Subject: Tender for small assembly robots for technical colleges

Dear colleagues,

Our agency equips the country's technical colleges. We plan to tender for a bench-mounted four-axis SCARA robot arm for light assembly, 600 a year for four years. The price should be in the middle of the market. The control cabinet with its servo drives is a separate lot: 220 V single phase, 550 W.

The arm needs 400 mm reach, 150 mm vertical stroke and 3 kg payload, with a tool inertia up to 0.04 kg m² about the vertical tool axis. It must press with 100 N and repeat within ±0.02 mm. We need at least 300°/s at the shoulder, 400°/s at the elbow, 600 mm/s vertically and 1200°/s at the tool, with the turning axes up to speed within 0.2 s. It should sweep ±120° at full reach, work as close as 130 mm in front of the shoulder axis, and bring its tool face down to the bench top.

Our benches take M8 bolts 140 mm apart across and 120, 135 or 150 mm apart front to back. The foot must fit on 220 × 180 mm, and everything under a guard roof 750 mm above the bench. One technician carries the arm, so 20 kg at most.

Our tools have a Ø40 × 2.5 mm spigot, four M8 bolts on a 65 mm circle and a Ø6 pin on that circle midway between two bolts. They need 15 signal wires and three 6 mm air lines at the outer arm.

The rooms are dry but dusty, and students touch everything. Any exposed cabling must take a 150 N sideways pull. A power cut must not drop the load, and a person must be able to free the vertical axis by hand. If control is lost at full speed and load, the arm must stop itself unharmed. College technicians should be able to change any belts, and any motors in the moving arm, without opening the joints' gearing.

Kind regards,
Procurement, Technical Colleges Agency

## Design

**What the numbers ask of each axis**

The worst case for the shoulder is full reach with 3 kg. I estimate 6.1 kg for the outer arm with its drives, centred 0.3 m out, and 0.9 kg for the quill, the vertical shaft that carries the tool. The inertia is then about 3.9 × 0.4² + 6.1 × 0.3² + 0.15 for the rest, or 1.3 kg m². The dead weight tips the shoulder bearing with about 36 N m. At the elbow the inertia is about 0.22 kg m², with the tool's own 0.04.

**Splitting 400 mm into two links**

Equal links of 200 mm, folded to 150°, bring the quill to 2 × 200 × sin 15° = 104 mm from the shoulder. The Ø78 tool flange would then pass the foot, whose front edge is 62 mm from the axis, with 2.5 mm to spare. Links of 225 and 175 mm fold to 114 mm, which still meets the 130 mm and leaves 13 mm.

**Joints without play**

A planetary gearhead with 3 arcminutes of play would let the tool wander 0.35 mm at 400 mm. Both arm joints therefore get 50:1 strain wave units, whose crossed roller bearings also carry the tipping moment.

- **Shoulder:** a 200 W motor gives 0.64 × 50 = 32 N m before losses, 25 N m rated and 56 N m peak. That is 56 / 1.3 = 43 rad/s², so 300°/s takes 0.12 s. The axis runs at 360°/s.
- **Elbow:** a 100 W motor gives 13 N m rated and 34 N m peak. It reaches 400°/s in about 0.05 s and runs at 470°/s.

The elbow motor could sit at the shoulder and drive through a belt. That would save 0.48 × 0.225² = 0.024 kg m², 2% of the shoulder's load, and put a long elastic belt into the positioning. It stands on the elbow instead, on a flange over a Ø42 bore. The wave generator passes that bore, so motor and generator lift out while the arms stay joined.

**One shaft that lifts and turns**

A vertical carriage with the roll motor on it would need a second guide, moving cables and another 0.48 kg to lift. A Ø16 ball screw spline does both jobs on one shaft, with a screw nut above a spline nut.

- **Lift:** with a lead of 16 mm and pulleys of 30 and 42 teeth, 710 mm/s asks 3730 rpm of a motor good for 6000. A lead of 5 mm would turn the nut at 7200 rpm for 600 mm/s. The force is 2π × 0.32 × 1.4 / 0.016 = 176 N before losses, 150 N rated.
- **Roll:** the reduction is 54/16 × 68/20 = 11.5. In one stage from 16 teeth, the large pulley would be 175 mm across, in an arm 131 mm wide. Two stages give 3.29 N m rated and 7 N m peak. With 0.04 kg m², 1200°/s takes 0.12 s.

At the roll peak the second belt pulls 7 / 0.0325 = 216 N, so it is 20 mm wide. The others are 10 mm. Turning the spline nut alone would screw the quill up or down, so the controller turns the lift motor with it.

**Holding the load, and stopping a runaway**

Quill and payload weigh 38 N, which is 0.07 N m at the lift motor. A spring-applied brake of 0.32 N m holds that, and a button on the arm releases it. Shoulder and elbow turn about vertical axes and need no brake.

A shoulder overrun at 360°/s carries ½ × 1.3 × 6.28² = 26 J. A rigid lug would pass that on as a blow. The lug therefore belongs to a steel slide between two polyurethane buffers inside the inner arm. One buffer gives 8 mm and ends at about 6.2 kN against an M8 screw head on the base. The elbow's 7.4 J goes into a Ø28 buffer sleeve under the outer arm, which meets the inner arm's flank at 151°. Rubber-faced collars end the quill's travel.

**Cables over the top**

Twelve leads and tubes need a 27 mm bore. Taking them through the joints would mean hollow reducers with their motors moved aside. An outside conduit arches from the base to the elbow instead and absorbs the twist of both joints. Rubber inserts clamp the bundle at each end. The arch tops out at 610 mm with the arm straight. With the shoulder at 128° its ends draw together to about 175 mm and it rises to roughly 660 mm.

The user panel carries the arch's upper end on one steel leg, screwed to the frame. A pull of 150 N along the arm puts 150 × 0.17 = 26 N m on that leg. Plain 2.5 mm sheet would see over 800 MPa, so a 4 mm strap is welded on it.

Motor power and encoder lines have separate sockets that can't be swapped. A 15-pole connector and three air unions sit at both base and outer arm. Battery backup keeps the encoders' turn counts, so there are no home switches.

**Castings, plates and a moulded cover at 600 a year**

- **Base:** sand-cast A356 with 11 mm side walls round one core. A pressure die would not repay itself at this size and number.
- **Inner arm and outer frame:** gravity die cast in A356, which gives thin ribs and repeatable walls. The reducer and nut seats are milled.
- **Cover and its hood over the quill:** moulded ABS, 2.5 and 2 mm thick. Some 2400 pieces of each over the contract carry the tools.
- **Motor plates, panels, bracket and its strap:** laser-cut steel, which needs no dedicated tool.
- **Idler shaft, collars, tool flange and shoulder flange:** turned C45.
- **Nut plate and large pulleys:** 6061. The pulleys are cut from toothed bar, so no teeth need cutting here.

Motors, reducers, screw spline, brake, belts, small pulleys, bearings and connectors are bought.

**Building it, and getting back in**

The shoulder drive drops into the base as a unit. The inner arm follows, then the outer frame with the elbow reducer, then the elbow motor. The roll drive is screwed down and its belts tensioned. Quill, screw nut and lift drive are joined on the bench, with their belt tensioned, and lowered in together. The harness, panels and cover close the arm.

With cover and user panel off, all three upper motors are within reach. The lift belt and the second roll belt encircle the quill, so changing them means lifting out the quill unit. The reducers stay closed for that, but the elbow motor draws its wave generator out with it.

**Check against the brief**

- Reach 400 mm, stroke 150 mm, payload 3 kg: met by the geometry and the drives.
- Pressing 100 N: met, 150 N rated.
- Speeds: met, at 360°/s, 470°/s, 710 mm/s and 1500°/s. Run-up within 0.2 s: met by estimate, 0.12 s at worst.
- Repeatability ±0.02 mm: to be tested.
- Sweep ±120° at full reach: met, ±128°. Closest work in front: met, 114 mm.
- Tool face to the bench: met. It travels from 121 mm above to 29 mm below.
- Foot: met, 195 × 160 mm, with holes for all three bolt spacings.
- Height: about 660 mm at worst by estimate, and 690 mm once the elbow motor is raised. To be measured with the shoulder at its stop. Mass: met, 17.7 kg.
- Supply: 220 V met, 550 W not shown. The motors' 500 W together is shaft power, and the losses in motors and drives and the brake's 6 W come on top. The draw over a work cycle has to be worked out, and the drives' joint power limited to suit.
- Tool mounting, signals and air: met, with a Ø40 recess 3 mm deep, four Ø9 holes and a Ø6 hole midway on the 65 mm circle, 15 poles and three 6 mm unions.
- Dust: the joints are sealed and the base has a gasket, but the quill is bare below the arm. To be tested.
- 150 N on the conduit: to be tested. Under a pull along the arm, the worse way, the strapped leg sees about 165 MPa by estimate and the short piece above the strap about 215 MPa. The steel yields at 235 MPa.
- Load held in a power cut: missed. The brake holds the screw nut, but only friction in the roll drive stops the quill from screwing itself down, against 38 × 0.016 / 2π = 0.1 N m. The roll drive needs a spring-applied brake too, on top of its idler shaft, since a longer roll motor would run into the button and leads above it. How the idler's housing, which slides to tension the belts, carries that brake, and how its lead passes the motors' sockets, has still to be worked out. Hand release: met only while the cabinet supplies 24 V, since the button works the brake electrically. The interface sheet for the cabinet's lot therefore asks for a battery that keeps that 24 V up when the mains fail.
- Runaway stops: to be tested. The shoulder's stops are set for ±128°, where an overrun ends over 5 mm short of the conduit fitting. Set for ±132°, they would leave about 1 mm. A motor still driving adds about 56 × 8 / 79 = 5.7 J on the buffer and more on the way to it, and longer buffers don't fit across the arm, so the safety monitor named below also has to cut the drives at overspeed and ahead of the stops. Whether the elbow's buffer takes its 7.4 J within the 4 mm it has to give, and what force the quill's rubber washers pass on, must be calculated before release.
- Service in the moving arm: met for the belts and the two quill motors, missed for the elbow motor, which opens its reducer. The wave generator must stay behind in a bearing and seal of its own, with a play-free plug-in coupling to the motor. With its 25 mm shaft ending above the reducer, the motor then stands about 30 mm higher, and panel, cover and conduit must rise with it. The shoulder motor is the other weak spot, because it comes out with the shoulder drive after the arm is off.
- Price: not costed. Quotes for the bought parts and castings have to be set against mid-market arms first.

Two more limits remain. With the elbow folded, a lowered tool can meet the sides of the base, and with the shoulder far round the outer arm would meet the conduit, so the controller bars those zones. For a loss of control, the interface sheet asks the cabinet's lot for a separate safety monitor. It cuts off all four drives, drops the brakes and stops both joints before those zones by shorting their motors' windings, at distances still to be worked out.

The upper collar dips into the cover's tube on each stroke, which would pinch fingers at an open tube. A closed hood, glued on the tube, covers the collar's whole stroke and its 15 mm of overrun. It comes off with the cover. The lower collar's rubber washer rises to 7.5 mm below the nut cover on each stroke. That gap can pinch fingers too, and still needs the cell's guard. The brief names only a guard roof, so the agency must be asked whether its cells are closed at the sides.

The model that follows still lacks the roll drive's brake and the elbow wave generator's own bearing, seal and coupling. It can't be released before they are in.

design.py (build123d, millimetres) builds the pieces and their assembly, and ends with product, the parts list, where each made piece names the folder of its shop programs. Its other words: bodies: what moves as one, the first standing still; joins: how the copies of a body hold; joints: a tree, each at 0 in the pose drawn; couples: gears, screws, belts and cables; cables: drawn only; order: each copy with the way it comes from, and how far; show: about six seconds of the product at work; stands: false if it is held, hung or bolted down; mounted: what a wall, door or bench holds; yearly: how many are made in a year; spec: the ratings, loads, sizes and flows of such a product; drives: what moves each axis; tools: tool points with their payload; unit: two parts of one bought reducer or screw; tolerances: datums, sizes and fits that matter, by piece. Part 1 of 4:

FILE: design.py
"""Four-axis SCARA robot: 400 mm reach, 150 mm stroke, 3 kg payload."""

import math
from functools import cache

from build123d import *


# ---------------------------------------------------------------- axes
INNER_LENGTH, OUTER_LENGTH, STROKE = 225, 175, 150
SHOULDER_RANGE, ELBOW_RANGE, ROLL_RANGE = 128, 150, 360
REDUCTION, LEAD = 50, 16

# ---------------------------------------------------------------- fits and threads
FIT, LEAD_IN = 0.02, 0.5  # play of a pilot on its diameter; chamfer at its mouth
EDGE_BREAK, MOUTH_BREAK = 0.4, 0.3  # chamfers on the castings' cut edges, and on their open holes
PITCH = {2.5: 0.45, 3: 0.5, 4: 0.7, 5: 0.8, 6: 1, 8: 1.25}
TAP_DRILL = {2.5: 2.05, 3: 2.5, 4: 3.3, 5: 4.2, 6: 5, 8: 6.8}
CLEAR = {2.5: 2.9, 3: 3.4, 4: 4.5, 5: 5.5, 6: 6.6, 8: 9}
COUNTERBORE = {3: 6, 4: 7.5}
DRILL_POINT, REAM_STOCK, REAM_ROOM = 140, 0.2, 0.8
CAP_HEAD = {2.5: (4.5, 2), 3: (5.5, 2.5), 4: (7, 3), 5: (8.5, 4), 6: (10, 5), 8: (13, 6)}  # ISO 4762: head, key
BUTTON_HEAD = {2.5: (4.7, 1.4, 1.5), 3: (5.7, 1.65, 2), 4: (7.6, 2.2, 2.5), 8: (14, 4.4, 5)}  # ISO 7380: head, height, key
SUNK_HEAD = {4: (8.96, 2.5)}  # ISO 10642: head, key
WASHER = {3: (3.2, 7, 0.5), 4: (4.3, 9, 0.8), 5: (5.3, 10, 1)}  # ISO 7089
TOOTHED_WASHER = (4.3, 8, 0.5)  # DIN 6798, pressed flat
DOWEL_PRESS = 0.03  # by which a hole that keeps its dowel is reamed small
ZERO_PIN_D, ZERO_DEPTH = 5, 4  # the gauge pins that hold shoulder and elbow while their encoders are zeroed
CORD, GROOVE_W, GROOVE_DEPTH = 1.5, 2.1, 1.2  # O-rings, squeezed by a fifth
PILOT_CORD, PILOT_CHAMFER = 1, 1.4  # the O-ring round the shoulder motor's pilot, squeezed in a chamfer

# ---------------------------------------------------------------- base
BASE_R, BASE_H, BASE_REAR, BASE_EDGE_R = 60, 167, 133, 3
BASE_WALL, BASE_ROOF, BASE_FLOOR, BASE_ROOM_R = 11, 22, 15, 8
BASE_TAP, BASE_STOP_TAP, PANEL_TAP = 10, 18, 8
COLLAR_R, COLLAR_H, COLLAR_TAPER, COLLAR_BLEND = 66, 15, 9, 15
FOOT_FRONT, FOOT_HALF, FOOT_T, FOOT_R, FOOT_BLEND = 62, 80, 10, 6, 8
FOOT_DRAFT = 1
BOLT_Y, BOLT_FRONT, BOLT_PITCHES, BOLT_POCKET_W, BOLT_SEAT_Z, BOLT_POCKET_BLEND = 70, -43, (0, 120, 135, 150), 18, 8, 2
BOLTS = [(BOLT_FRONT + p, s * BOLT_Y) for s in (-1, 1) for p in BOLT_PITCHES]
FRONT_BOLTS = [(BOLT_FRONT, s * BOLT_Y) for s in (-1, 1)]
FRONT_POCKET_W = 20
DOWELS, DOWEL_D, DOWEL_DEPTH = [(0, -BASE_R), (0, BASE_R)], 6, 8  # 6 H7
BASE_BORE = 96
BASE_STOPS = [(61.7, -49.4), (61.7, 49.4)]
CONDUIT_BASE_X, CONDUIT_D, CONDUIT_PITCH, CONDUIT_CROWN = 104, 32, 1.5, 594  # fittings M32 x 1.5
CONDUIT_TAP = 15
# A rib under the roof is the fixed half of the harness's clamp. Its milled rear face stays bare, and takes the two earth screws too
RIB_Z, RIB_HALF, RIB_FRONT, RIB_STOCK, RIB_FACE_H, RIB_CUTTER, RIB_BLEND, RIB_ROOT_R, BASE_EARTH_Y = 132, 40, 21, 2, 9, 12, 3, 2.5, 34

# ---------------------------------------------------------------- rear panel, as (y, z)
PANEL_T, PANEL_HALF, PANEL_LOW, PANEL_HIGH, PANEL_R = 3, 59.5, 4, 166, 4
GASKET_T, GASKET_W, REBATE_W, REBATE_DEPTH = 1.5, 5, 5.2, 1  # the panel bears on metal and squeezes the foam by a third
PANEL_SCREWS = [(y, z) for y in (-54.5, 54.5) for z in (9.5, 161)]
REAR_DSUB = (0, 110)
REAR_AIR = [(-31, 39 + 22 * i) for i in range(3)]
REAR_SOCKETS = [(22, 39), (22, 81)]  # motor power, encoders
SOCKET_FLANGE, SOCKET_FLANGE_T, SOCKET_PITCH, SOCKET_D, SOCKET_L, SOCKET_HOLE = 27, 3, 20, 22, 23, 20
DSUB_PITCH, DSUB_FRONT, DSUB_REAR, DSUB_PLAY, DSUB_FLANGE_T = 33.3, (25.6, 7.9), (28.4, 10.7), 0.25, 1  # D-sub, size A shell
JACK_L = 7
BULKHEAD_D, BULKHEAD_HOLE, BULKHEAD_L, BULKHEAD_NUT_T = 12, 12.3, 13, 3  # M12 x 1
FITTING_D, FITTING_H, FITTING_THREAD_L, FITTING_BORE = 44, 38, 12, 27
PANEL_EARTHS, PANEL_LUG_ANGLE, EARTH_STUD_L = [(39, 25), (39, 105)], 90, 10  # weld studs inside the panel, one for each lead

# ---------------------------------------------------------------- battery board, on the inside of the rear panel
BOARD_AT, BOARD_L, BOARD_W, BOARD_T, BOARD_INSET, BOARD_SPACER = (-5, 60), 32, 80, 1.6, 4, 6
BOARD_HOLES = [(i * (BOARD_L / 2 - BOARD_INSET), j * (BOARD_W / 2 - BOARD_INSET)) for i in (-1, 1) for j in (-1, 1)]
BOARD_PLUG, BOARD_PLUG_H = (-10, -6), 6  # a pair of poles for each encoder
BOARD_HOLE_D, CELL_X, HOLDER_HOLE_D, HOLDER_HOLE = 3.2, 6, 2.6, (6, 23.2)  # AA cell holder

# ---------------------------------------------------------------- harness
AIR_TUBE_D, EARTH_D, BRAKE_LEAD_D = 6, 3, 3
# The leads lie round the fittings' bore in this order, from +x. Their sizes are symmetric, so that one strain relief serves both ends.
BUNDLE = {"elbow power": 4.5, "air 3": AIR_TUBE_D, "air 2": AIR_TUBE_D, "elbow signal": 4, "earth": EARTH_D, "lift power": 4.5,
          "lift signal": 4, "roll power": 4.5, "brake": BRAKE_LEAD_D, "roll signal": 4, "user": 6, "air 1": AIR_TUBE_D}
BUNDLE_D, LEAD_SQUEEZE = 26.5, 0.1  # each hole of the strain relief is a tenth smaller than its lead
RELIEF_SQUEEZE, RELIEF_L, RELIEF_LIP_D, RELIEF_LIP_T, RELIEF_SLIT = 1, 9, 35, 2, 1.5
GRIP_D = CONDUIT_D - CONDUIT_PITCH  # the clamps' bore is the core hole of the fittings' thread
GRIP_HALF, GRIP_DEPTH, GRIP_T, GRIP_R, GRIP_SCREW_Y, GRIP_TAP = 26, 20, 8, 1, 21, 11.5
GRIP_NUT_H, GRIP_RING_H, GRIP_NUT_R, GRIP_THREAD = 15.5, 7, 10, 9
GRIP_PIN, GRIP_PIN_D, GRIP_PIN_L, GRIP_PIN_DEPTH = (-4, 21), 3, 8, 5.5  # clocks the upper clamp on the panel's backing
TIE_POST, TIE_POST_L, TIE_Z, TIE_RUN, TIE_W, TIE_T, TIE_HEAD, TIE_SQUEEZE = (-37, 33), 100, 328, 14, 3.6, 1, 4.5, 0.2
TIED = {"brake": (270, BRAKE_LEAD_D), "earth": (330, EARTH_D)}  # the flat of the post that each lead is tied against, and its size
COUPLING_X, POWER_COUPLING, ENCODER_COUPLING = 102, (28, 43, 10), (24, 37, 8)  # where they begin; long, wide, high

# ---------------------------------------------------------------- strain wave units and servo motors
RING_ANGLES = [q + a for q in (0, 90, 180, 270) for a in (0, 30, 45, 60)]
EVEN_ANGLES = list(range(0, 360, 30))
INNER_ANGLES = [22.5 * i for i in range(16)]
ELBOW_ANGLES = [a for a in INNER_ANGLES if a % 180]  # the boss for the bracket stands over the rearmost hole
SHOULDER_TWIST = 11.25  # puts the reducer's screws between the motor's
SHOULDER_ANGLES = [a + SHOULDER_TWIST for a in INNER_ANGLES]
SIZE_20 = dict(outer=90, inner=70, cup=50, length=33, step=11, hub=3, outer_pcd=84, inner_pcd=62, angles=RING_ANGLES, rings=(54, 72))
SIZE_17 = dict(outer=80, inner=60, cup=41, length=32, step=10, hub=7, outer_pcd=74, inner_pcd=54, angles=EVEN_ANGLES, rings=(45, 63))
UNIT_THREAD, WAVE_WALL = 9, 3
MOTOR_200 = dict(side=60, flange=7, length=96, pilot=50, spigot=3, pcd=70, screw=5, shaft=14, reach=30, key=(5, 20), end=5)
MOTOR_100 = dict(side=40, flange=5, length=76, pilot=30, spigot=2.5, pcd=46, screw=4, shaft=8, reach=25, key=(3, 14), end=3)  # 40 mm servo frames have a 3 mm key
PLUG_H = 9
PLUG_WAYS = (0, -90, 180)  # where the sockets of the elbow, lift and roll motors look

# ---------------------------------------------------------------- shoulder flange
FLANGE_T, FLANGE_PCD, FLANGE_SCREWS, FLANGE_SINK = 8, 120, 6, 4
FLANGE_HUB, FLANGE_RECESS, FLANGE_HUB_SINK, FLANGE_MOTOR_TAP = 10, 3, 5, 10.5
FLANGE_DOWEL, FLANGE_DOWEL_D, FLANGE_DOWEL_L = (-FLANGE_PCD / 2, 0), 5, 14  # clocks the flange on the base

# ---------------------------------------------------------------- inner arm
ARM_Z, ARM_T, ARM_SHOULDER_R, ARM_ELBOW_R, ARM_FLARE, ARM_DRAFT, ARM_EDGE_R = 177, 38, 52.5, 44, 125, 1.5, 1.5
ARM_SINK, SHOULDER_ZERO = 4.5, (-51, 0)
ARM_ELBOW_SEAT, ARM_ELBOW_SINK, GREASE_ROOM = 15, 13.5, 2
ARM_POCKET, ARM_POCKET_DEPTH, ARM_WALL, ARM_RIB, ARM_DISH_R, ARM_DISH = (-166, -116), 26, 8, 8, 28, 10
ELBOW_STOPS, CUSHION_D, CUSHION_H, CUSHION_BLEND = [(47, -22.5), (47, 22.5)], 12.5, 7.5, 1
ELBOW_ZERO, ELBOW_SPARE = (39, -34.5), (39, 34.5)
ELBOW_STOP_TAP, ELBOW_SPARE_TAP, POCKET_DRAFT, POCKET_BLEND = 14, 8, 2, 3

# ---------------------------------------------------------------- the shoulder's stop
# A steel slide lies across the arm between two polyurethane buffers. Its lug meets a screw head on the base half a degree past either end of the range.
# The 25 J of an overrun at full speed, reach and load squeeze one buffer (780 N/mm) by 8 mm, with 6.2 kN at the end: 25 N m on an M8 of class 12.9,
# whose head is seated with 18 kN and lifts at 40 N m. The slide meets the end of its room after 8.5 mm, with the arm over 5 mm short of the conduit's fitting.
# Each buffer has room to bulge, and is bonded by its outer end, so that the idle one stays in place.
SLIDE_X, SLIDE_SIZE, SLIDE_WEB, SLIDE_CHEEK, SLIDE_R, SLIDE_ROOT_R, SLIDE_PLAY = -80, (43, 50), 12, 4, 2.5, 4.5, 0.2
SLIDE_LUG, SLIDE_LUG_R, SLIDE_LUG_DROP, SLIDE_LEDGE = (16, 22), 3, 9, 0.3
SLIDE_ROOM, SLIDE_ROOM_R, SLIDE_BUFFER = (SLIDE_SIZE[0] + 2 * SLIDE_PLAY, 70), 5, (25, 29.4, 20)
KEEPER_SIZE, KEEPER_T, KEEPER_R, KEEPER_SINK, KEEPER_PLAY, KEEPER_SLOT, KEEPER_NOTCH = (66, 72), 4, 6, 3, 0.3, (18, 41), 7
KEEPER_SCREWS, KEEPER_TAP = [(SLIDE_X + i * 26.5, j * 20) for i in (-1, 1) for j in (-1, 1)], 9.5

# ---------------------------------------------------------------- arm cover, from the elbow axis and its lower edge
COVER_Z, COVER_H, COVER_WALL = 225, 178.5, 2.5
NOSE_R, SIDE_R, CORNER_R, TAIL_R, TAIL_X, COVER_HALF = 51, 500, 95, 44, 2.5, 65.5
SKIRT_H, SKIRT_DRAFT, SKIRT_STEP, HOOD_DRAFT = 55, 4, 2.5, 2.5
BROW_X, BROW_ANGLE, BROW_R = -113, 34, 40
FACET_Z, FACET_ANGLE = 156, 12
SHOULDER_BLEND, NOSE_BLEND = 8, 5
COVER_ROOT_R = COVER_WALL / 2  # in the corners between its walls
FLUTE_XS, FLUTE_Y, FLUTE_R, FLUTE_TOP_R, FLUTE_LEAN = (-146, -5), 47, 6, 10, 2
FLUTE_BLEND, FLUTE_BLEND_SWEEP = 14, (10, 55)  # rounds the rear flutes' front edges into the hood
FLUTES = [(x, s * FLUTE_Y) for x in FLUTE_XS for s in (-1, 1)]
TUBE_R, TUBE_TOP, TUBE_WALL, TUBE_DRAFT, TUBE_BLEND = 22.5, 190.5, 2, 1.5, 3
GUARD_D, GUARD_Z, GUARD_DRAFT, GUARD_ROOT_R = 37, 172, 0.6, 0.5  # a ring in the tube that keeps fingers off the belts
TUBE_HOOD_H, TUBE_HOOD_LAP, TUBE_HOOD_DRAFT, TUBE_HOOD_PLAY = 90, 8, 0.5, 0.1  # leaves the quill its 15 mm of overrun
WINDOW_GAP, SLOT_DRAFT = 0.5, 0.6
TOP_SCREWS = [(x, s * y) for x, y in ((-82, 32.5), (12, 22)) for s in (-1, 1)]

# ---------------------------------------------------------------- conduit bracket with the user panel
BRACKET_T, BRACKET_REAR, BRACKET_HALF, BRACKET_BEND_R, BRACKET_CORNER_R = COVER_WALL, 32, 15, 2.5, 5
USER_OUTLINE = [(-92, 28), (-25, 28), (-1, 24), (12, BRACKET_HALF)]
CONDUIT_ARM_X = -8
USER_AIR = [(-80 + 21 * i, 14) for i in range(3)]
USER_DSUB, USER_BUTTON = (-71, -16), (-40, -14)
BRACKET_SCREW_Z = (28, 43)  # over the frame's underside
STRAP_T, STRAP_HALF, STRAP_ENDS, STRAP_R = 4, 13, (-143, 24), 3  # its ends count down the leg from the lower screw
BACKING_T, BACKING_OUTLINE = 3, [(-96, 37), (-34, 37), (-18, 30), (12, 28), (20, 19)]

# ---------------------------------------------------------------- arm frame
FRAME_Z, FRAME_FLOOR, FRAME_WALL, FRAME_DRAFT, FRAME_INSET, FRAME_BLEND = 226, 7, 4.5, 2, 7, 3
FRAME_H = COVER_Z + SKIRT_H - COVER_WALL - FRAME_Z
FRAME_RECESS, ELBOW_DECK_R, ELBOW_DECK_Z, ELBOW_SEAT_Z, ELBOW_SEAT_PLAY, ELBOW_HEADS_Z = 6, 35, 16.5, 16, 1, 12
SPLINE_SEAT_D, SPLINE_SEAT_Z, POST_PAD_R, POST_L, BOSS_R, BOSS_TAP, FRAME_TAIL, FRAME_CORNER_R = 66, 6.5, 5.5, 40, 5, 11, 30.5, 5.5
NUT_BOSSES = [(-159, -41), (-159, 41), (-129, 45)]
NUT_DOWELS, SLEEVE_D, SLEEVE_BORE, SLEEVE_L, SLEEVE_TAP = NUT_BOSSES[:2], 6, 4.3, 8, 16  # hollow dowels round two of the nut plate's screws
THICK_WASHER = (4.3, 9, 2)  # bridges a dowel's hole
LIFT_BOSSES, LIFT_POSTS = [(-112, 47), (-52, 47)], [(-52, 20)]  # every boss and post stands outside the loops of the belts
ROLL_BOSSES, ROLL_POSTS = [(-127, -45), (-36, -50), (-68, -50)], [(-42, 4)]
FRAME_EARTH, FRAME_LUG_ANGLE = (-29, 46), -90  # on the rim, beside the user panel, where a driver reaches it from above
POSTS, BOSSES = LIFT_POSTS + ROLL_POSTS, NUT_BOSSES + LIFT_BOSSES + ROLL_BOSSES + [FRAME_EARTH]
LEG_TAP, PAD_BLEND, FRAME_LEDGE = 13, 1.6, 0.4
FRAME_ZERO = (ELBOW_ZERO[1], -ELBOW_ZERO[0])  # over the inner arm's hole with the elbow at 90 degrees

# ---------------------------------------------------------------- elbow flange
# It carries the elbow's motor over a bore that lets the wave generator through, so that both come out together.
ELBOW_BORE, ELBOW_FLANGE_T, ELBOW_SPIGOT_L, ELBOW_CORNER_R, ELBOW_FLANGE_TAP = 42, 8, 6, 5.5, 7.2
ELBOW_EARS = [(i * 6, j * 30.5) for i in (-1, 1) for j in (-1, 1)]

# ---------------------------------------------------------------- the elbow's stops
# A polyurethane buffer under the frame meets a flank of the inner arm one degree past either end of the range, and has 4 mm to give.
STOP_PIN, STOP_PAD_R, STOP_PAD_Z, STOP_SEAT_D, STOP_SEAT_Z = (-118, 0), 16, 12, 16, 10
STOP_SPIGOT_D, STOP_SPIGOT_L, STOP_FOOT_L, STOP_TAP, STOP_LIP_D, STOP_LIP_L = 16, 3, 8, 11, 16.5, 2
BUFFER_D, BUFFER_BORE, BUFFER_L = 28, 14, 15
# Where a cell needs less room, an M8 screw in this hole meets the cushioned stops on the inner arm and ends the travel at 140 degrees.
LIMIT_HOLE, LIMIT_PAD_R = (-math.hypot(*ELBOW_STOPS[0]), 0), 7.5

# ---------------------------------------------------------------- quill
QUILL_D, QUILL_BORE, QUILL_L, QUILL_TOP = 16, 8, 358, 484  # 16 h7
QUILL_FLAT = (8, 20, 1)  # from, to, deep
NUT_D, NUT_FLANGE_D, NUT_FLANGE_T, NUT_RING_L, NUT_PCD, NUT_NOSE, NUT_SCREWS = 48, 64, 6, 21, 56, 10, 6
SPLINE_NUT = dict(hub=36, tail=31, length=50, pcd=30, thread=6, recess=6.5, face=21, sink=11)
SCREW_NUT = dict(hub=32, tail=32, length=40, pcd=25, thread=12, recess=2.5, face=12, sink=0)
STOP_CAP_T, STOP_CAP_D, STOP_CAP_BORE, CAP_SPACER = 4, 68, 17.5, (4.3, 7, 25)  # stands still over the screw nut, and takes the quill when it sinks
NUT_PLATE_T, NUT_PLATE_R, NUT_PLATE_RECESS, NUT_PLATE_BORE, NUT_PLATE_LOBE, NUT_PLATE_NOTCH = 8, 41, 2, 44, 4.7, 9.5
# The nut plate's tongue lies on the lift plate and is screwed to it, so that quill, lift drive and belt are one unit
TONGUE_END, TONGUE_YS, TONGUE_R, TONGUE_ROOM_AT, TONGUE_ROOM_D, TONGUE_SCREWS = -107.5, (6, 36), 5, (-114, 18), 44, [(-114.5, 13), (-114.5, 29)]
# The tongue's land is milled to a height over the lift plate's underside, so that both plates lie flat on the frame
LAND_Z, LAND_TOLERANCE, LAND_SIZE, LAND_PLAY = 4.5, 0.02, (22, 38), 3
CAP_TOP_R, CAP_STEP, CAP_LOW_R, CAP_H, CAP_WALL, CAP_DRAFT, CAP_EDGE_R = 34, 18, 28, 35, 2, 1, 2.6
CAP_SCREW_R, CAP_EAR_R, CAP_TAP, CAP_HOLE = 39, 4.5, 5, 37  # the hole lets the collar through to the spline nut
STOP_D, STOP_H, STOP_SLIT, STOP_SCREW_X, STOP_SEAT, STOP_FLAT, STOP_LOW_Z = 35, 10, 1, 12, 4, 14, 170.5
BUMPER_D, BUMPER_BORE, BUMPER_T = 30, 16.5, 3
TOOL_D, TOOL_T, TOOL_PCD, TOOL_HOLE, TOOL_NECK_D, TOOL_NECK_Z, TOOL_HUB_D, TOOL_H = 78, 8, 65, 9, 28, 22, 40, 37
TOOL_GAP, TOOL_SCREW_X, TOOL_SEAT, TOOL_SINK_D, TOOL_SET_Z = 0.8, 13.5, 5, 8, 15.5
TOOL_FLOOR, TOOL_BORE = 5, 11
TOOL_RECESS_D, TOOL_RECESS, TOOL_PIN_D, TOOL_PIN_DEPTH, TOOL_PIN_ANGLE = 40, 3, 6, 5, 45  # 40 H7 and 6 H7 centre and clock the tool
TOOL_SCREW_Z = (TOOL_NECK_Z + TOOL_H) / 2

# ---------------------------------------------------------------- belt drives, S3M
# The second roll belt pulls 216 N at the roll's peak torque, over 8 teeth; the first pulls 80 N. The idler's lower bearing carries 330 N, which it bears for 70000 h.
BELT_PITCH, BELT_W, SECOND_W, BELT_BACK, PITCH_LINE = 3, 10, 20, 0.8, 0.38
TOOTH_GAP, TOOTH_DEPTH, FLANK_R, TIP_R = 1.95, 1.11, 1.975, 0.3  # the S3M groove: its width on the pitch line, where its flanks have their centres
PULLEY_W, PULLEY_RIM, PULLEY_BORE, PULLEY_DISH_D = 12, 1, 17, 42
PINION_HUB_D, PINION_HUB_L, PINION_SLIT, PINION_SCREW_X, PINION_SEAT, LIFT_SET_L = 20, 6, 1, 6.5, 3, 6
LIFT_TEETH, FIRST_TEETH, SECOND_TEETH = (30, 42), (16, 54), (20, 68)
LIFT_BELT, FIRST_BELT, SECOND_BELT = 300, 213, 300
LIFT_ANGLE, IDLER_ANGLE = 18, -17
PLATE_T, PLATE_CORNER_R, PLATE_TRAVEL = 5, 4, 3
LIFT_OUTLINE = [(-120, 7), (-60, 7), (-55, 13), (-44, 13), (-44, 54), (-100, 54), (-120, 52)]
ROLL_OUTLINE = [(-134, -50), (-80, -55), (-31, -55), (-24, -44), (-24, -3), (-34, 10), (-50, 10), (-55, -1), (-120, -1), (-134, -26)]
BRAKE_D, BRAKE_H, BRAKE_EAR, BRAKE_EAR_T, BRAKE_SPACER = 36, 16, 24, 3, 15
BEARING_BORE, BEARING_D, BEARING_W, BEARING_SPLIT, BEARING_GAP = 12, 28, 8, 17.1, 24  # 6001
SPACER_D, SPACER_BORE = BEARING_D - 0.1, BEARING_BORE + 0.1
HOUSING_D, HOUSING_W, HOUSING_FLANGE_T, HOUSING_LIP, HOUSING_LIP_D = 34, 35, 5, 2, 25
HOUSING_EAR, HOUSING_EAR_R, HOUSING_ANGLE = 23.5, 6.5, -42
IDLER_END_D, IDLER_COLLAR_D, IDLER_KEY, IDLER_TAP, PINION_TAP = 10, 16, (3, 20), 12, 9
IDLER_SHORT, END_WASHER, PINION_WASHER = 0.4, (6.4, 16, 3), (4.3, 14, 2)  # the shaft ends short, so that its washers clamp the inner rings above and both pulleys below


def tan(degrees):
    return math.tan(math.radians(degrees))


def polar(r, degrees, about=(0, 0)):
    return about[0] + r * math.cos(math.radians(degrees)), about[1] + r * math.sin(math.radians(degrees))


def ring(pcd, angles, about=(0, 0)):
    """Places on a bolt circle."""
    return [polar(pcd / 2, a, about) for a in angles]


def spaced(count, first=0):
    return [first + 360 * i / count for i in range(count)]


def mirrored(points):
    """An outline from its +y half."""
    return [(x, -y) for x, y in points] + points[::-1]


def tip_radius(teeth):
    return teeth * BELT_PITCH / math.tau - PITCH_LINE


def centres(length, teeth):
    """The centre distance that a belt of this pitch length gives."""
    free, step = length - sum(teeth) * BELT_PITCH / 2, (teeth[1] - teeth[0]) * BELT_PITCH / math.pi
    return (free + math.sqrt(free**2 - 2 * step**2)) / 4


# ---------------------------------------------------------------- places that follow from the sizes
QUILL = (-OUTER_LENGTH, 0)
LIFT_MOTOR = polar(centres(LIFT_BELT, LIFT_TEETH), LIFT_ANGLE, QUILL)
IDLER = polar(centres(SECOND_BELT, SECOND_TEETH), IDLER_ANGLE, QUILL)
ROLL_MOTOR = polar(centres(FIRST_BELT, FIRST_TEETH), 0, IDLER)
BRAKE_POSTS = ring(2 * BRAKE_EAR, spaced(2, LIFT_ANGLE), LIFT_MOTOR)
HOUSING_SCREWS = ring(2 * HOUSING_EAR, spaced(2, HOUSING_ANGLE), IDLER)
CAP_SCREWS = ring(2 * CAP_SCREW_R, spaced(3, 180), QUILL)
SPLINE_SCREWS = ring(NUT_PCD, spaced(NUT_SCREWS, 30), QUILL)
FLANGE_HOLES = ring(FLANGE_PCD, spaced(FLANGE_SCREWS, 30))
SHOULDER_UNIT_Z = BASE_H + FLANGE_T - FLANGE_RECESS
SHOULDER_MOTOR_Z = BASE_H - FLANGE_HUB
ARM_SEAT = SHOULDER_UNIT_Z + SIZE_20["length"] - ARM_Z
ELBOW_UNIT_Z, ELBOW_MOTOR_Z = FRAME_Z + FRAME_RECESS, FRAME_Z + ELBOW_SEAT_Z + ELBOW_FLANGE_T
RIM_Z = FRAME_Z + FRAME_H
DECK_Z = RIM_Z + PLATE_T
SPLINE_FACE_Z = FRAME_Z + SPLINE_SEAT_Z + NUT_FLANGE_T + NUT_NOSE
SCREW_FACE_Z = RIM_Z + NUT_PLATE_T - NUT_PLATE_RECESS - NUT_NOSE
LOW_BELT_Z = SPLINE_FACE_Z - SPLINE_NUT["recess"] + SPLINE_NUT["face"] / 2
HIGH_BELT_Z = SCREW_FACE_Z + SCREW_NUT["recess"] - PULLEY_W / 2
PINION_HALF = PULLEY_W / 2 + PULLEY_RIM / 2
IDLER_PULLEY_Z = HIGH_BELT_Z - PULLEY_W / 2
IDLER_PINION_HALF = IDLER_PULLEY_Z - LOW_BELT_Z
IDLER_Z = LOW_BELT_Z - IDLER_PINION_HALF + IDLER_SHORT
HOUSING_BORE_L = 2 * BEARING_W + BEARING_GAP
IDLER_TOP = DECK_Z + HOUSING_BORE_L
IDLER_L = IDLER_TOP - IDLER_SHORT - IDLER_Z
IDLER_STEPS = (IDLER_PULLEY_Z + PULLEY_W - IDLER_Z, DECK_Z - IDLER_Z)
USER_Z = COVER_Z + COVER_H
TOOL_Z = QUILL_TOP - QUILL_L - TOOL_FLOOR
PANEL_X = BASE_REAR + PANEL_T
UP, DOWN = (Align.CENTER, Align.CENTER, Align.MIN), (Align.CENTER, Align.CENTER, Align.MAX)


# ================================================================ features
def turned(profile):
    """The solid of a half section, (radius, height), about Z."""
    with BuildPart() as body:
        with BuildSketch(Plane.XZ):
            Polygon(*profile, align=None)
        revolve(axis=Axis.Z)
    return body.part


def point_length(d):
    return d / 2 / tan(DRILL_POINT / 2)


def drill_depth(d, depth):
    """How deep the core hole of a blind thread runs at its full diameter."""
    return depth + 2 * PITCH[d]


class TapHole(BasePartObject):
    """A blind thread, over its core hole and the drill's point."""

    def __init__(self, d, depth):
        core, deep = TAP_DRILL[d], drill_depth(d, depth)
        shape = turned([(0, 0), (d / 2, 0), (d / 2, -depth), (core / 2, -depth), (core / 2, -deep), (0, -deep - point_length(core))])
        super().__init__(shape, mode=Mode.SUBTRACT)


class DowelHole(BasePartObject):
    """A blind reamed hole, over its pilot hole and the drill's point."""

    def __init__(self, d, depth):
        core, deep = round(d) - REAM_STOCK, depth + REAM_ROOM
        shape = turned([(0, 0), (d / 2, 0), (d / 2, -depth), (core / 2, -depth), (core / 2, -deep), (0, -deep - point_length(core))])
        super().__init__(shape, mode=Mode.SUBTRACT)


class Seat(BasePartObject):
    """A flat-bottomed bore with a lead-in at its mouth."""

    def __init__(self, d, depth):
        r = d / 2
        super().__init__(turned([(0, 0), (r + LEAD_IN, 0), (r, -LEAD_IN), (r, -depth), (0, -depth)]), mode=Mode.SUBTRACT)


class Drilled(BasePartObject):
    """A plain hole from the face down, with a counterbore and a broken edge if these are given."""

    def __init__(self, d, depth, sink_d=0, sink=0, broken=0):
        mouth = [(sink_d / 2, 0), (sink_d / 2, -sink), (d / 2, -sink)] if sink else [(d / 2, 0)]
        if broken:
            mouth[:1] = [(mouth[0][0] + broken, 0), (mouth[0][0], -broken)]
        super().__init__(turned([(0, 0), *mouth, (d / 2, -depth), (0, -depth)]), mode=Mode.SUBTRACT)


def above(points, z):
    """Places on a face that looks up."""
    return [Location((x, y, z)) for x, y in points]


def below(points, z):
    """Places on a face that looks down."""
    return [Location((x, y, z), (180, 0, 0)) for x, y in points]


def arcs(points, z):
    """A flat face inside a closed chain of three-point arcs; a middle point of None gives a line."""
    at = lambda p: Vector(*tuple(p)[:2], z)
    spans = [(points[i], points[i + 1], points[(i + 2) % len(points)]) for i in range(0, len(points), 2)]
    return Face(Wire([Edge.make_line(at(a), at(b)) if m is None else Edge.make_three_point_arc(at(a), at(m), at(b)) for a, m, b in spans]))


def wrapped(circles):
    """The outline that is stretched round circles (centre, radius), which are given anticlockwise."""
    normals = [math.degrees(math.atan2(b[1] - a[1], b[0] - a[0]) - math.acos((r - s) / math.dist(a, b))) for (a, r), (b, s) in zip(circles, circles[1:] + circles[:1])]
    spans = zip(circles, normals[-1:] + normals, normals)
    return arcs([p for (centre, r), a, b in spans for p in (*ring(2 * r, (a, a + (b - a) % 360 / 2, b), centre), None)], 0)


def level(faces, z):
    """The flat faces at a height."""
    return faces.filter_by(Plane.XY).filter_by_position(Axis.Z, z - 0.1, z + 0.1)


def creases(part, angle):
    """The edges at which two faces meet at more than this angle."""
    normals = {}
    for face in part.faces():
        for edge in face.edges():
            normals.setdefault(edge, []).append(face.normal_at(edge @ 0.5))
    return ShapeList(edge for edge, ways in normals.items() if ways[0].get_angle(ways[-1]) > angle)


# ================================================================ base
def base_body():
    """The outside of the base casting."""
    with BuildPart() as body:
        with BuildSketch():
            Circle(BASE_R)
            Rectangle(BASE_REAR, 2 * BASE_R, align=(Align.MIN, Align.CENTER))
        extrude(amount=BASE_H)
        fillet(body.edges().group_by(Axis.Z)[-1].filter_by(lambda e: e.center().X < BASE_REAR - 1), BASE_EDGE_R)
        with BuildSketch(Plane.XZ) as collar:
            low = BASE_H - COLLAR_H
            taper, start = [(BASE_R - 0.1, low - COLLAR_TAPER), (COLLAR_R, low)], low - COLLAR_TAPER - COLLAR_BLEND
            Polygon((0, start), (taper[0][0], start), *taper, (COLLAR_R, BASE_H), (0, BASE_H), align=None)
            fillet([collar.vertices().sort_by_distance(corner)[0] for corner in taper], COLLAR_BLEND)
        revolve(axis=Axis.Z)
        add(base_foot())
    return body.part


def base_foot():
    """The foot with its blend into the body."""
    lean = FOOT_HALF * tan(FOOT_DRAFT)
    with BuildPart() as foot:
        with BuildSketch(Plane.YZ.offset(BASE_REAR)):
            Polygon((-FOOT_HALF, 0), (FOOT_HALF, 0), (FOOT_HALF, FOOT_T - lean / 4), (0, FOOT_T + lean * 3 / 4), (-FOOT_HALF, FOOT_T - lean / 4), align=None)
        extrude(amount=-BASE_REAR - FOOT_FRONT)
        with BuildSketch(Plane.XZ) as blend:
            Rectangle(BASE_R + FOOT_BLEND, FOOT_T + FOOT_BLEND, align=Align.MIN)
            with Locations((BASE_R + FOOT_BLEND, FOOT_T + FOOT_BLEND - 0.1)):
                Circle(FOOT_BLEND + 0.05, mode=Mode.SUBTRACT)
        revolve(blend.sketch.rotate(Axis.Z, 90), Axis.Z, 180)
        for side in (90, -90):
            extrude(blend.sketch.rotate(Axis.Z, side), BASE_REAR, dir=(1, 0, 0))
        with BuildSketch() as plan:
            Polygon((-FOOT_FRONT, 0), (lean - FOOT_FRONT, -FOOT_HALF), (BASE_REAR, -FOOT_HALF), (BASE_REAR, FOOT_HALF), (lean - FOOT_FRONT, FOOT_HALF), align=None)
            fillet(plan.vertices().filter_by(lambda v: abs(v.Y) > 1), FOOT_R)
        extrude(amount=BASE_H, mode=Mode.INTERSECT)
    return foot.part


def bolt_pockets():
    """The cast pockets round the rear bolts, open to the foot's edge."""
    with BuildPart() as pockets:
        with BuildSketch(Plane.XY.offset(BOLT_SEAT_Z)):
            with Locations([(BOLT_FRONT + BOLT_PITCHES[2], s * (BOLT_Y + BOLT_POCKET_W / 2)) for s in (-1, 1)]):
                RectangleRounded(BOLT_PITCHES[3] - BOLT_PITCHES[1] + BOLT_POCKET_W, 2 * BOLT_POCKET_W, BOLT_POCKET_W / 2)
        extrude(amount=FOOT_BLEND + FOOT_T)
        fillet(pockets.edges().group_by(Axis.Z)[0], BOLT_POCKET_BLEND)
    return pockets.part


def foot_brim(part):
    """The square edges round the top of the foot and its pockets."""
    return creases(part, 80).filter_by(lambda e: FOOT_T / 2 < e.center().Z < FOOT_T + FOOT_BLEND and e.center().X < BASE_REAR - 1)


def base_rib():
    """The rib under the roof as cast, from wall to wall."""
    front, rear, roof, half = CONDUIT_BASE_X - RIB_FRONT, CONDUIT_BASE_X + RIB_STOCK, BASE_H - BASE_ROOF, 2 * RIB_BLEND
    with BuildPart() as rib:
        with BuildSketch(Plane.XZ) as side:
            Polygon((front - half, roof + 1), (front - half, roof), (front, roof), (front, RIB_Z), (rear, RIB_Z), (rear, roof), (rear + half, roof), (rear + half, roof + 1), align=None)
            fillet([side.vertices().sort_by_distance(corner)[0] for corner in ((front, roof), (front, RIB_Z), (rear, roof))], RIB_BLEND)
        extrude(amount=BASE_R, both=True)
    return rib.part


def base_room(rear):
    """The room in the base, round the rib, open as far back as rear."""
    r = BASE_R - BASE_WALL
    with BuildPart() as room:
        with BuildSketch(Plane.XY.offset(BASE_FLOOR)):
            Circle(r)
            Rectangle(rear, 2 * r, align=(Align.MIN, Align.CENTER))
        extrude(amount=BASE_H - BASE_ROOF - BASE_FLOOR)
        fillet(room.edges().filter_by(lambda e: e.center().X < rear - 1 and e.bounding_box().size.Z < 1), BASE_ROOM_R)
        add(base_rib(), mode=Mode.SUBTRACT)
        fillet(room.edges(Select.NEW).filter_by(lambda e: abs(e.center().Y) > r - 0.01), RIB_ROOT_R)
    return room.part


def rear_places(points, x):
    """Places on a face that looks to the rear, from (y, z)."""
    return [Location(Plane((x, y, z), (0, 1, 0), (1, 0, 0))) for y, z in points]


def rear_opening(grow):
    """The base's rear opening as (y, z), grown all round."""
    with BuildSketch() as opening:
        with Locations((0, (BASE_FLOOR + BASE_H - BASE_ROOF) / 2)):
            RectangleRounded(2 * (BASE_R - BASE_WALL + grow), BASE_H - BASE_ROOF - BASE_FLOOR + 2 * grow, BASE_ROOM_R + grow)
    return opening.sketch


BASE_GRIP_SCREWS, BASE_EARTHS = ([(s * y, RIB_Z + GRIP_T / 2) for s in (1, -1)] for y in (GRIP_SCREW_Y, BASE_EARTH_Y))


def make_base():
    with BuildPart() as base:
        add(base_body())
        add(bolt_pockets(), mode=Mode.SUBTRACT)
        collar = level(base.faces(), BASE_H).edges().filter_by(GeomType.CIRCLE)
        rear = base.faces().sort_by(Axis.X)[-1].edges().filter_by(lambda e: e.center().Z > FOOT_T)
        chamfer(level(base.faces(), 0).edges() + collar + rear + foot_brim(base.part), EDGE_BREAK)
        add(base_room(BASE_REAR + 1), mode=Mode.SUBTRACT)
        with Locations(above([(0, 0)], BASE_H)):
            Seat(BASE_BORE, BASE_ROOF + BASE_ROOM_R)
        with Locations(above(FLANGE_HOLES, BASE_H)):
            TapHole(4, BASE_TAP)
        with Locations(above(BASE_STOPS, BASE_H)):
            TapHole(8, BASE_STOP_TAP)
        with Locations((CONDUIT_BASE_X, 0, BASE_H)):
            Drilled(GRIP_D, BASE_H - RIB_Z, CONDUIT_D, CONDUIT_TAP)
        with BuildSketch(Plane.YZ.offset(CONDUIT_BASE_X)):
            with Locations((0, RIB_Z + RIB_FACE_H - RIB_CUTTER / 2)):
                SlotOverall(2 * RIB_HALF, RIB_CUTTER)
        extrude(amount=RIB_STOCK + RIB_BLEND, mode=Mode.SUBTRACT)
        with Locations(rear_places(BASE_GRIP_SCREWS + BASE_EARTHS, CONDUIT_BASE_X)):
            TapHole(4, GRIP_TAP)
        with BuildSketch(Plane.XY.offset(BOLT_SEAT_Z)):
            for x, y in FRONT_BOLTS:
                SlotCenterPoint((x, math.copysign(FOOT_HALF, y)), (x, y), FRONT_POCKET_W)
        extrude(amount=FOOT_T, mode=Mode.SUBTRACT)
        with Locations(below(BOLTS, 0)):
            Drilled(CLEAR[8], FOOT_T, broken=MOUTH_BREAK)
        with Locations(below(DOWELS, 0)):
            DowelHole(DOWEL_D, DOWEL_DEPTH)
        with Locations(above([FLANGE_DOWEL], BASE_H)):
            DowelHole(FLANGE_DOWEL_D - DOWEL_PRESS, FLANGE_DOWEL_L / 2)
        with BuildSketch(Plane.YZ.offset(BASE_REAR)):
            add(rear_opening(REBATE_W))
        extrude(amount=-REBATE_DEPTH, mode=Mode.SUBTRACT)
        chamfer([e for faces in base.faces().filter_by(Plane.YZ).group_by(Axis.X)[-2:] for e in faces[0].inner_wires().edges()], EDGE_BREAK)
        with Locations(rear_places(PANEL_SCREWS, BASE_REAR)):
            TapHole(3, PANEL_TAP)
    return base.part


def square(centre, pitch):
    return [(centre[0] + i * pitch / 2, centre[1] + j * pitch / 2) for i in (-1, 1) for j in (-1, 1)]


def dsub_screws(centre):
    return [(centre[0] + i * DSUB_PITCH / 2, centre[1]) for i in (-1, 1)]


SOCKET_SCREWS = [p for c in REAR_SOCKETS for p in square(c, SOCKET_PITCH)]


def dsub_shell(size, grow=0):
    """The D of a D-sub's shell, grown all round."""
    with BuildSketch() as shell:
        Trapezoid(*size, 80)
        fillet(shell.vertices(), size[1] / 4)
        if grow:
            offset(amount=grow)
    return shell.sketch


def make_rear_panel():
    with BuildPart() as panel:
        with BuildSketch():
            with Locations((0, (PANEL_LOW + PANEL_HIGH) / 2)):
                RectangleRounded(2 * PANEL_HALF, PANEL_HIGH - PANEL_LOW, PANEL_R)
            with Locations(REAR_DSUB):
                add(dsub_shell(DSUB_REAR, DSUB_PLAY), mode=Mode.SUBTRACT)
            for places, d in ((PANEL_SCREWS, CLEAR[3]), (REAR_AIR, BULKHEAD_HOLE), (REAR_SOCKETS, SOCKET_HOLE), (SOCKET_SCREWS, 2.5), (dsub_screws(REAR_DSUB), 3)):
                with Locations(places):
                    Circle(d / 2, mode=Mode.SUBTRACT)
        extrude(amount=PANEL_T)
    return panel.part


def make_panel_gasket():
    with BuildPart() as gasket:
        with BuildSketch():
            add(rear_opening(GASKET_W))
            add(rear_opening(0), mode=Mode.SUBTRACT)
        extrude(amount=GASKET_T)
    return gasket.part


def make_battery_board():
    with BuildPart() as board:
        with BuildSketch():
            Rectangle(BOARD_L, BOARD_W)
            with Locations(BOARD_HOLES):
                Circle(BOARD_HOLE_D / 2, mode=Mode.SUBTRACT)
            with Locations([(CELL_X + s * HOLDER_HOLE[0], s * HOLDER_HOLE[1]) for s in (-1, 1)]):
                Circle(HOLDER_HOLE_D / 2, mode=Mode.SUBTRACT)
        extrude(amount=BOARD_T)
    return board.part


def motor_holes(motor, about=(0, 0)):
    return ring(motor["pcd"], spaced(4, 45), about)


def make_shoulder_flange():
    hub, bore, seat, c = (BASE_BORE - FIT) / 2, MOTOR_200["pilot"] / 2, SIZE_20["inner"] / 2, LEAD_IN
    floor = FLANGE_T - FLANGE_RECESS
    with BuildPart() as flange:
        with BuildSketch(Plane.XZ):
            Polygon((bore + PILOT_CHAMFER, -FLANGE_HUB), (hub - c, -FLANGE_HUB), (hub, c - FLANGE_HUB), (hub, 0), (COLLAR_R, 0), (COLLAR_R, FLANGE_T - c),
                    (COLLAR_R - c, FLANGE_T), (seat + c, FLANGE_T), (seat, FLANGE_T - c), (seat, floor), (bore, floor), (bore, PILOT_CHAMFER - FLANGE_HUB), align=None)
        revolve(axis=Axis.Z)
        with Locations(above(FLANGE_HOLES, FLANGE_T)):
            Drilled(CLEAR[4], FLANGE_T, COUNTERBORE[4], FLANGE_SINK)
        with Locations(below(ring(SIZE_20["inner_pcd"], SHOULDER_ANGLES), -FLANGE_HUB)):
            Drilled(CLEAR[3], FLANGE_HUB + FLANGE_T, COUNTERBORE[3], FLANGE_HUB_SINK)
        with Locations(below(motor_holes(MOTOR_200), -FLANGE_HUB)):
            TapHole(5, FLANGE_MOTOR_TAP)
        with Locations(above([SHOULDER_ZERO], FLANGE_T)):
            DowelHole(ZERO_PIN_D, ZERO_DEPTH)
        with Locations(above([FLANGE_DOWEL], FLANGE_T)):
            Drilled(FLANGE_DOWEL_D + FIT, FLANGE_T)
    return flange.part


# ================================================================ inner arm
ELBOW = (-INNER_LENGTH, 0)
ARM_BAY = (ARM_POCKET[1] - ARM_POCKET[0], ARM_ELBOW_R - ARM_WALL - ARM_RIB / 2, ARM_WALL + 1)  # long, wide, corner radius
ARM_BAYS = [(sum(ARM_POCKET) / 2, s * (ARM_RIB + ARM_BAY[1]) / 2) for s in (-1, 1)]


def arm_plan(inset, z):
    """Round at both joints, parallel from the elbow, flaring into the shoulder."""
    big, small = ARM_SHOULDER_R, ARM_ELBOW_R
    flare = (ARM_FLARE**2 + small**2 - big**2) / (2 * (big - small))
    turn = math.degrees(math.atan2(ARM_FLARE, small + flare))
    side = [(-INNER_LENGTH, small - inset), None, (-ARM_FLARE, small - inset),
            polar(flare + inset, turn / 2 - 90, (-ARM_FLARE, small + flare)), polar(big - inset, 90 + turn)]
    other = [p and (p[0], -p[1]) for p in side[::-1]]
    return arcs([*side, (big - inset, 0), *other, (inset - small - INNER_LENGTH, 0)], z)


def arm_outside(low):
    """The outside of the inner arm, from low below its underside."""
    with BuildPart() as arm:
        loft([arm_plan(z * tan(ARM_DRAFT), z) for z in (-low, ARM_T)], ruled=True)
        fillet(arm.edges().group_by(Axis.Z)[-1], ARM_EDGE_R)
    return arm.part


def arm_body(low=0):
    """The inner arm with its cast pockets."""
    with BuildPart() as arm:
        add(arm_outside(low))
        with Locations(ARM_BAYS):
            add(pocket(*ARM_BAY, -low - 1, ARM_POCKET_DEPTH), mode=Mode.SUBTRACT)
        with Locations(ELBOW):
            add(pocket(2 * ARM_DISH_R, 2 * ARM_DISH_R, ARM_DISH_R, -low - 1, ARM_DISH), mode=Mode.SUBTRACT)
    return arm.part


def pocket(length, width, r, z0, z1):
    """A cast pocket, of these sizes at z = 0: drafted from its mouth at z0, and blended into its floor at z1."""
    with BuildPart() as room:
        for z in (z0, z1):
            inset = z * math.copysign(tan(POCKET_DRAFT), z1 - z0)
            with BuildSketch(Plane.XY.offset(z)):
                if length == 2 * r:
                    Circle(r - inset)
                else:
                    RectangleRounded(length - 2 * inset, width - 2 * inset, r - inset)
        loft(ruled=True)
        fillet(room.edges().filter_by_position(Axis.Z, z1 - 0.1, z1 + 0.1), POCKET_BLEND)
    return room.part


def at_elbow(points):
    return [(x - INNER_LENGTH, y) for x, y in points]

def make_inner_arm():
    with BuildPart() as arm:
        add(arm_body())
        with BuildSketch():
            add(keeper_plan(KEEPER_PLAY))
        extrude(amount=KEEPER_SINK, mode=Mode.SUBTRACT)
        chamfer(level(arm.faces(), 0).edges(), EDGE_BREAK)
        with Locations(below([(0, 0)], 0)):
            Seat(SIZE_20["outer"], ARM_SEAT)
            Drilled(SIZE_20["cup"], ARM_SEAT + GREASE_ROOM)
        with Locations(above([ELBOW], ARM_T)):
            Seat(SIZE_17["outer"], ARM_ELBOW_SEAT)
            Drilled(SIZE_17["cup"], ARM_ELBOW_SEAT + GREASE_ROOM)
        with Locations(above(ring(SIZE_20["outer_pcd"], RING_ANGLES), ARM_T)):
            Drilled(CLEAR[3], ARM_T, COUNTERBORE[3], ARM_SINK, MOUTH_BREAK)
        with Locations(below(ring(SIZE_17["outer_pcd"], EVEN_ANGLES, ELBOW), 0)):
            Drilled(CLEAR[3], ARM_T, COUNTERBORE[3], ARM_ELBOW_SINK, MOUTH_BREAK)
        with Locations(above([SHOULDER_ZERO, *at_elbow([ELBOW_ZERO])], ARM_T)):
            Drilled(ZERO_PIN_D, ARM_T)
        with Locations(above(at_elbow(ELBOW_STOPS), ARM_T)):
            TapHole(6, ELBOW_STOP_TAP)
        with Locations(above(at_elbow([ELBOW_SPARE]), ARM_T)):
            TapHole(4, ELBOW_SPARE_TAP)
        with Locations((SLIDE_X, 0, KEEPER_SINK)):
            add(slide_room(), mode=Mode.SUBTRACT)
        with Locations(below(KEEPER_SCREWS, KEEPER_SINK)):
            TapHole(4, KEEPER_TAP)
    return arm.part


def slide_room():
    """The milled room of the shoulder's stop, with a lead-in; z = 0 at its mouth."""
    with BuildPart() as room:
        for z, grow in ((0, LEAD_IN), (LEAD_IN, 0), (ARM_POCKET_DEPTH - KEEPER_SINK, 0)):
            with BuildSketch(Plane.XY.offset(z)):
                RectangleRounded(*[size + 2 * grow for size in SLIDE_ROOM], SLIDE_ROOM_R + grow)
        loft(ruled=True)
    return room.part


def keeper_plan(grow):
    with BuildSketch() as plan:
        with Locations((SLIDE_X, 0)):
            RectangleRounded(*[size + 2 * grow for size in KEEPER_SIZE], KEEPER_R + grow)
    return plan.sketch


def make_stop_keeper():
    """Closes the slide's room, with a slot for the lug and a notch for the gauge pin."""
    with BuildPart() as keeper:
        with BuildSketch():
            add(keeper_plan(0))
            with Locations((SLIDE_X, 0)):
                RectangleRounded(*KEEPER_SLOT, SLIDE_LUG_R, mode=Mode.SUBTRACT)
            SlotCenterPoint((SHOULDER_ZERO[0] + KEEPER_NOTCH, 0), SHOULDER_ZERO, KEEPER_NOTCH, mode=Mode.SUBTRACT)
        extrude(amount=KEEPER_T)
        with Locations(below(KEEPER_SCREWS, 0)):
            CounterSinkHole(CLEAR[4] / 2, SUNK_HEAD[4][0] / 2, counter_sink_angle=90)
    return keeper.part


SLIDE_H, SLIDE_LUG_H = ARM_POCKET_DEPTH - KEEPER_SINK - SLIDE_PLAY, KEEPER_SINK + SLIDE_LUG_DROP


def slide_plan():
    """An H: the web presses the buffers, and the long cheeks keep it from tilting."""
    with BuildSketch() as plan:
        RectangleRounded(*SLIDE_SIZE, SLIDE_R)
        with Locations([(0, s * (SLIDE_WEB + SLIDE_SIZE[1]) / 2) for s in (-1, 1)]):
            RectangleRounded(SLIDE_SIZE[0] - 2 * SLIDE_CHEEK, SLIDE_SIZE[1], SLIDE_ROOT_R, mode=Mode.SUBTRACT)
        fillet(plan.vertices().filter_by(lambda v: is_corner(v, plan.edges())), 2 * LEAD_IN)
    return plan.sketch


def make_stop_slide():
    """z = 0 where it lies on the keeper; the lug hangs below."""
    with BuildPart() as slide:
        with BuildSketch():
            add(slide_plan())
        extrude(amount=SLIDE_H)
        chamfer(slide.edges().group_by(Axis.Z)[-1], LEAD_IN)
        with BuildSketch(Plane.XY.offset(-SLIDE_LEDGE)):
            RectangleRounded(*SLIDE_LUG, SLIDE_LUG_R)
        extrude(amount=SLIDE_LEDGE - SLIDE_LUG_H)
        with BuildSketch():
            Rectangle(SLIDE_LUG[0], SLIDE_WEB)
        extrude(amount=-SLIDE_LEDGE)
    return slide.part


def make_shoulder_buffer():
    with BuildPart() as buffer:
        Box(*SLIDE_BUFFER, align=DOWN)
    return buffer.part


# ================================================================ outer arm
def cover_plan(inset, z):
    """The outer arm from above: tangent arcs at nose, side, corner and tail."""
    nose, tail = Vector(QUILL), Vector(TAIL_X, 0)
    side = nose + Vector(math.sqrt((SIDE_R - NOSE_R) ** 2 - (SIDE_R - COVER_HALF) ** 2), COVER_HALF - SIDE_R)
    span, near, far = side - tail, CORNER_R - TAIL_R, SIDE_R - CORNER_R
    swing = math.degrees(math.acos((near**2 + span.length**2 - far**2) / (2 * near * span.length)))
    corner = tail + span.normalized().rotate(Axis.Z, -swing) * near
    a, b, c = (nose - side).normalized(), (corner - side).normalized(), (tail - corner).normalized()
    half = [side + w.normalized() * (SIDE_R - inset) for w in (a, a + b, b)] + [corner + w.normalized() * (CORNER_R - inset) for w in (b + c, c)]
    return arcs([*half, (TAIL_X + TAIL_R - inset, 0), *[(p.X, -p.Y) for p in half[::-1]], (inset - NOSE_R - OUTER_LENGTH, 0)], z)


def hood_inset(z):
    return SKIRT_H * tan(SKIRT_DRAFT) + SKIRT_STEP + (z - SKIRT_H) * tan(HOOD_DRAFT)


def facet(wall):
    """What the bevel along the hood's shoulders takes away, as far back as the rear flutes."""
    with BuildPart() as bevel:
        with Locations((FLUTE_XS[1], 0, FACET_Z - 5)):
            Box(OUTER_LENGTH, 2 * COVER_HALF, COVER_H, align=(Align.MAX, Align.CENTER, Align.MIN))
        loft([cover_plan(hood_inset(FACET_Z) + wall + (z - FACET_Z) * tan(FACET_ANGLE), z) for z in (FACET_Z - 10, COVER_H + 10)], ruled=True, mode=Mode.SUBTRACT)
    return bevel.part


def flute(x, y, wall):
    """A groove down the hood to one of its screws."""
    side, out, blend, (start, end) = math.copysign(1, y), 2 * FLUTE_Y, FLUTE_BLEND - wall, FLUTE_BLEND_SWEEP

    def section(r, middle, z):
        front = [(x - r, out), None, (x - r, middle)]
        if x == FLUTE_XS[1]:
            edge = ring(2 * blend, (end, (start + end) / 2, start), polar(r + blend, 180 + start, (x, middle)))
            front = [polar(FLUTE_Y, 90 + end, edge[0]), None, *edge]
        return arcs([p and (p[0], side * p[1]) for p in (*front, (x, middle - r), (x + r, middle), None, (x + r, out), None)], z).outer_wire()

    return Solid.make_loft([section(FLUTE_R + wall, FLUTE_Y, SKIRT_H - wall), section(FLUTE_TOP_R + wall, FLUTE_Y - FLUTE_LEAN, COVER_H + 5)], ruled=True)


def step_root():
    """The round between the inside of the skirt and its step, as (inset, z)."""
    z, turn = SKIRT_H - COVER_WALL - COVER_ROOT_R, 90 - SKIRT_DRAFT
    inset = COVER_WALL + z * tan(SKIRT_DRAFT) + COVER_ROOT_R / math.cos(math.radians(SKIRT_DRAFT))
    return ring(2 * COVER_ROOT_R, [90 + turn * i / 4 for i in range(4, -1, -1)], (inset, z))


@cache
def cover_body(wall):
    """The cover's outside, or with its wall the room in it, whose corners are rounded."""
    low, top, far = SKIRT_H - wall, COVER_H - wall, OUTER_LENGTH + NOSE_R + 10
    brow = BROW_X + wall * tan(BROW_ANGLE / 2)
    with BuildPart() as cover:
        loft([cover_plan(hood_inset(z) + wall, z) for z in (low, COVER_H + 5)], ruled=True)
        with BuildSketch(Plane.XZ) as side:
            Polygon((-far, 0), (far, 0), (far, top), (brow, top), (-far, top - (far + brow) * tan(BROW_ANGLE)), align=None)
            fillet(side.vertices().group_by(Axis.Y)[-1].sort_by(Axis.X)[0], BROW_R - wall)
        extrude(amount=far, both=True, mode=Mode.INTERSECT)
        add(facet(wall), mode=Mode.SUBTRACT)
        add([flute(x, y, wall) for x, y in FLUTES], mode=Mode.SUBTRACT)
        for x0, x1, r in ((*FLUTE_XS, SHOULDER_BLEND), (-far, FLUTE_XS[0], NOSE_BLEND)):
            roof = [e for f in cover.faces() if f.normal_at().Z > 0.8 and f.area > 500 for e in f.edges()]
            brim = [e for e in roof if sum(e.is_same(o) for o in roof) == 1 and x0 < (e @ 0.5).X < x1]
            fillet([e for e in brim if min(math.dist(tuple(e @ 0.5)[:2], f) for f in FLUTES) > FLUTE_TOP_R + wall + 4], r - wall)
        if wall:
            fillet(creases(cover.part, FACET_ANGLE).filter_by(lambda e: e.center().Z > SKIRT_H), COVER_ROOT_R)
        foot, end = SKIRT_H + 20, GUARD_Z - TUBE_WALL if wall else TUBE_TOP
        with Locations((*QUILL, foot)):
            Cone(*[TUBE_R - wall + (TUBE_TOP - z) * tan(TUBE_DRAFT) for z in (foot, end)], end - foot, align=UP)
        fillet(cover.edges(Select.NEW).filter_by(lambda e: e.length > TUBE_R), TUBE_BLEND + wall)
        if wall:
            fillet(level(cover.faces(), end).edges(), GUARD_ROOT_R)
            loft([cover_plan(inset, z) for inset, z in step_root()])
        loft([cover_plan(z * tan(SKIRT_DRAFT) + wall, z) for z in (0, step_root()[0][1] if wall else low)], ruled=True)
    return cover.part


def user_outline(gap, rear):
    """The user panel from above, as far back as rear."""
    points = [(x - gap * (i == 0), y + gap) for i, (x, y) in enumerate(USER_OUTLINE)]
    with BuildSketch() as plan:
        Polygon(*mirrored(points + [(rear, BRACKET_HALF + gap)]), align=None)
        fillet(plan.vertices().filter_by(lambda v: v.X < rear - 1), BRACKET_CORNER_R)
    return plan.sketch
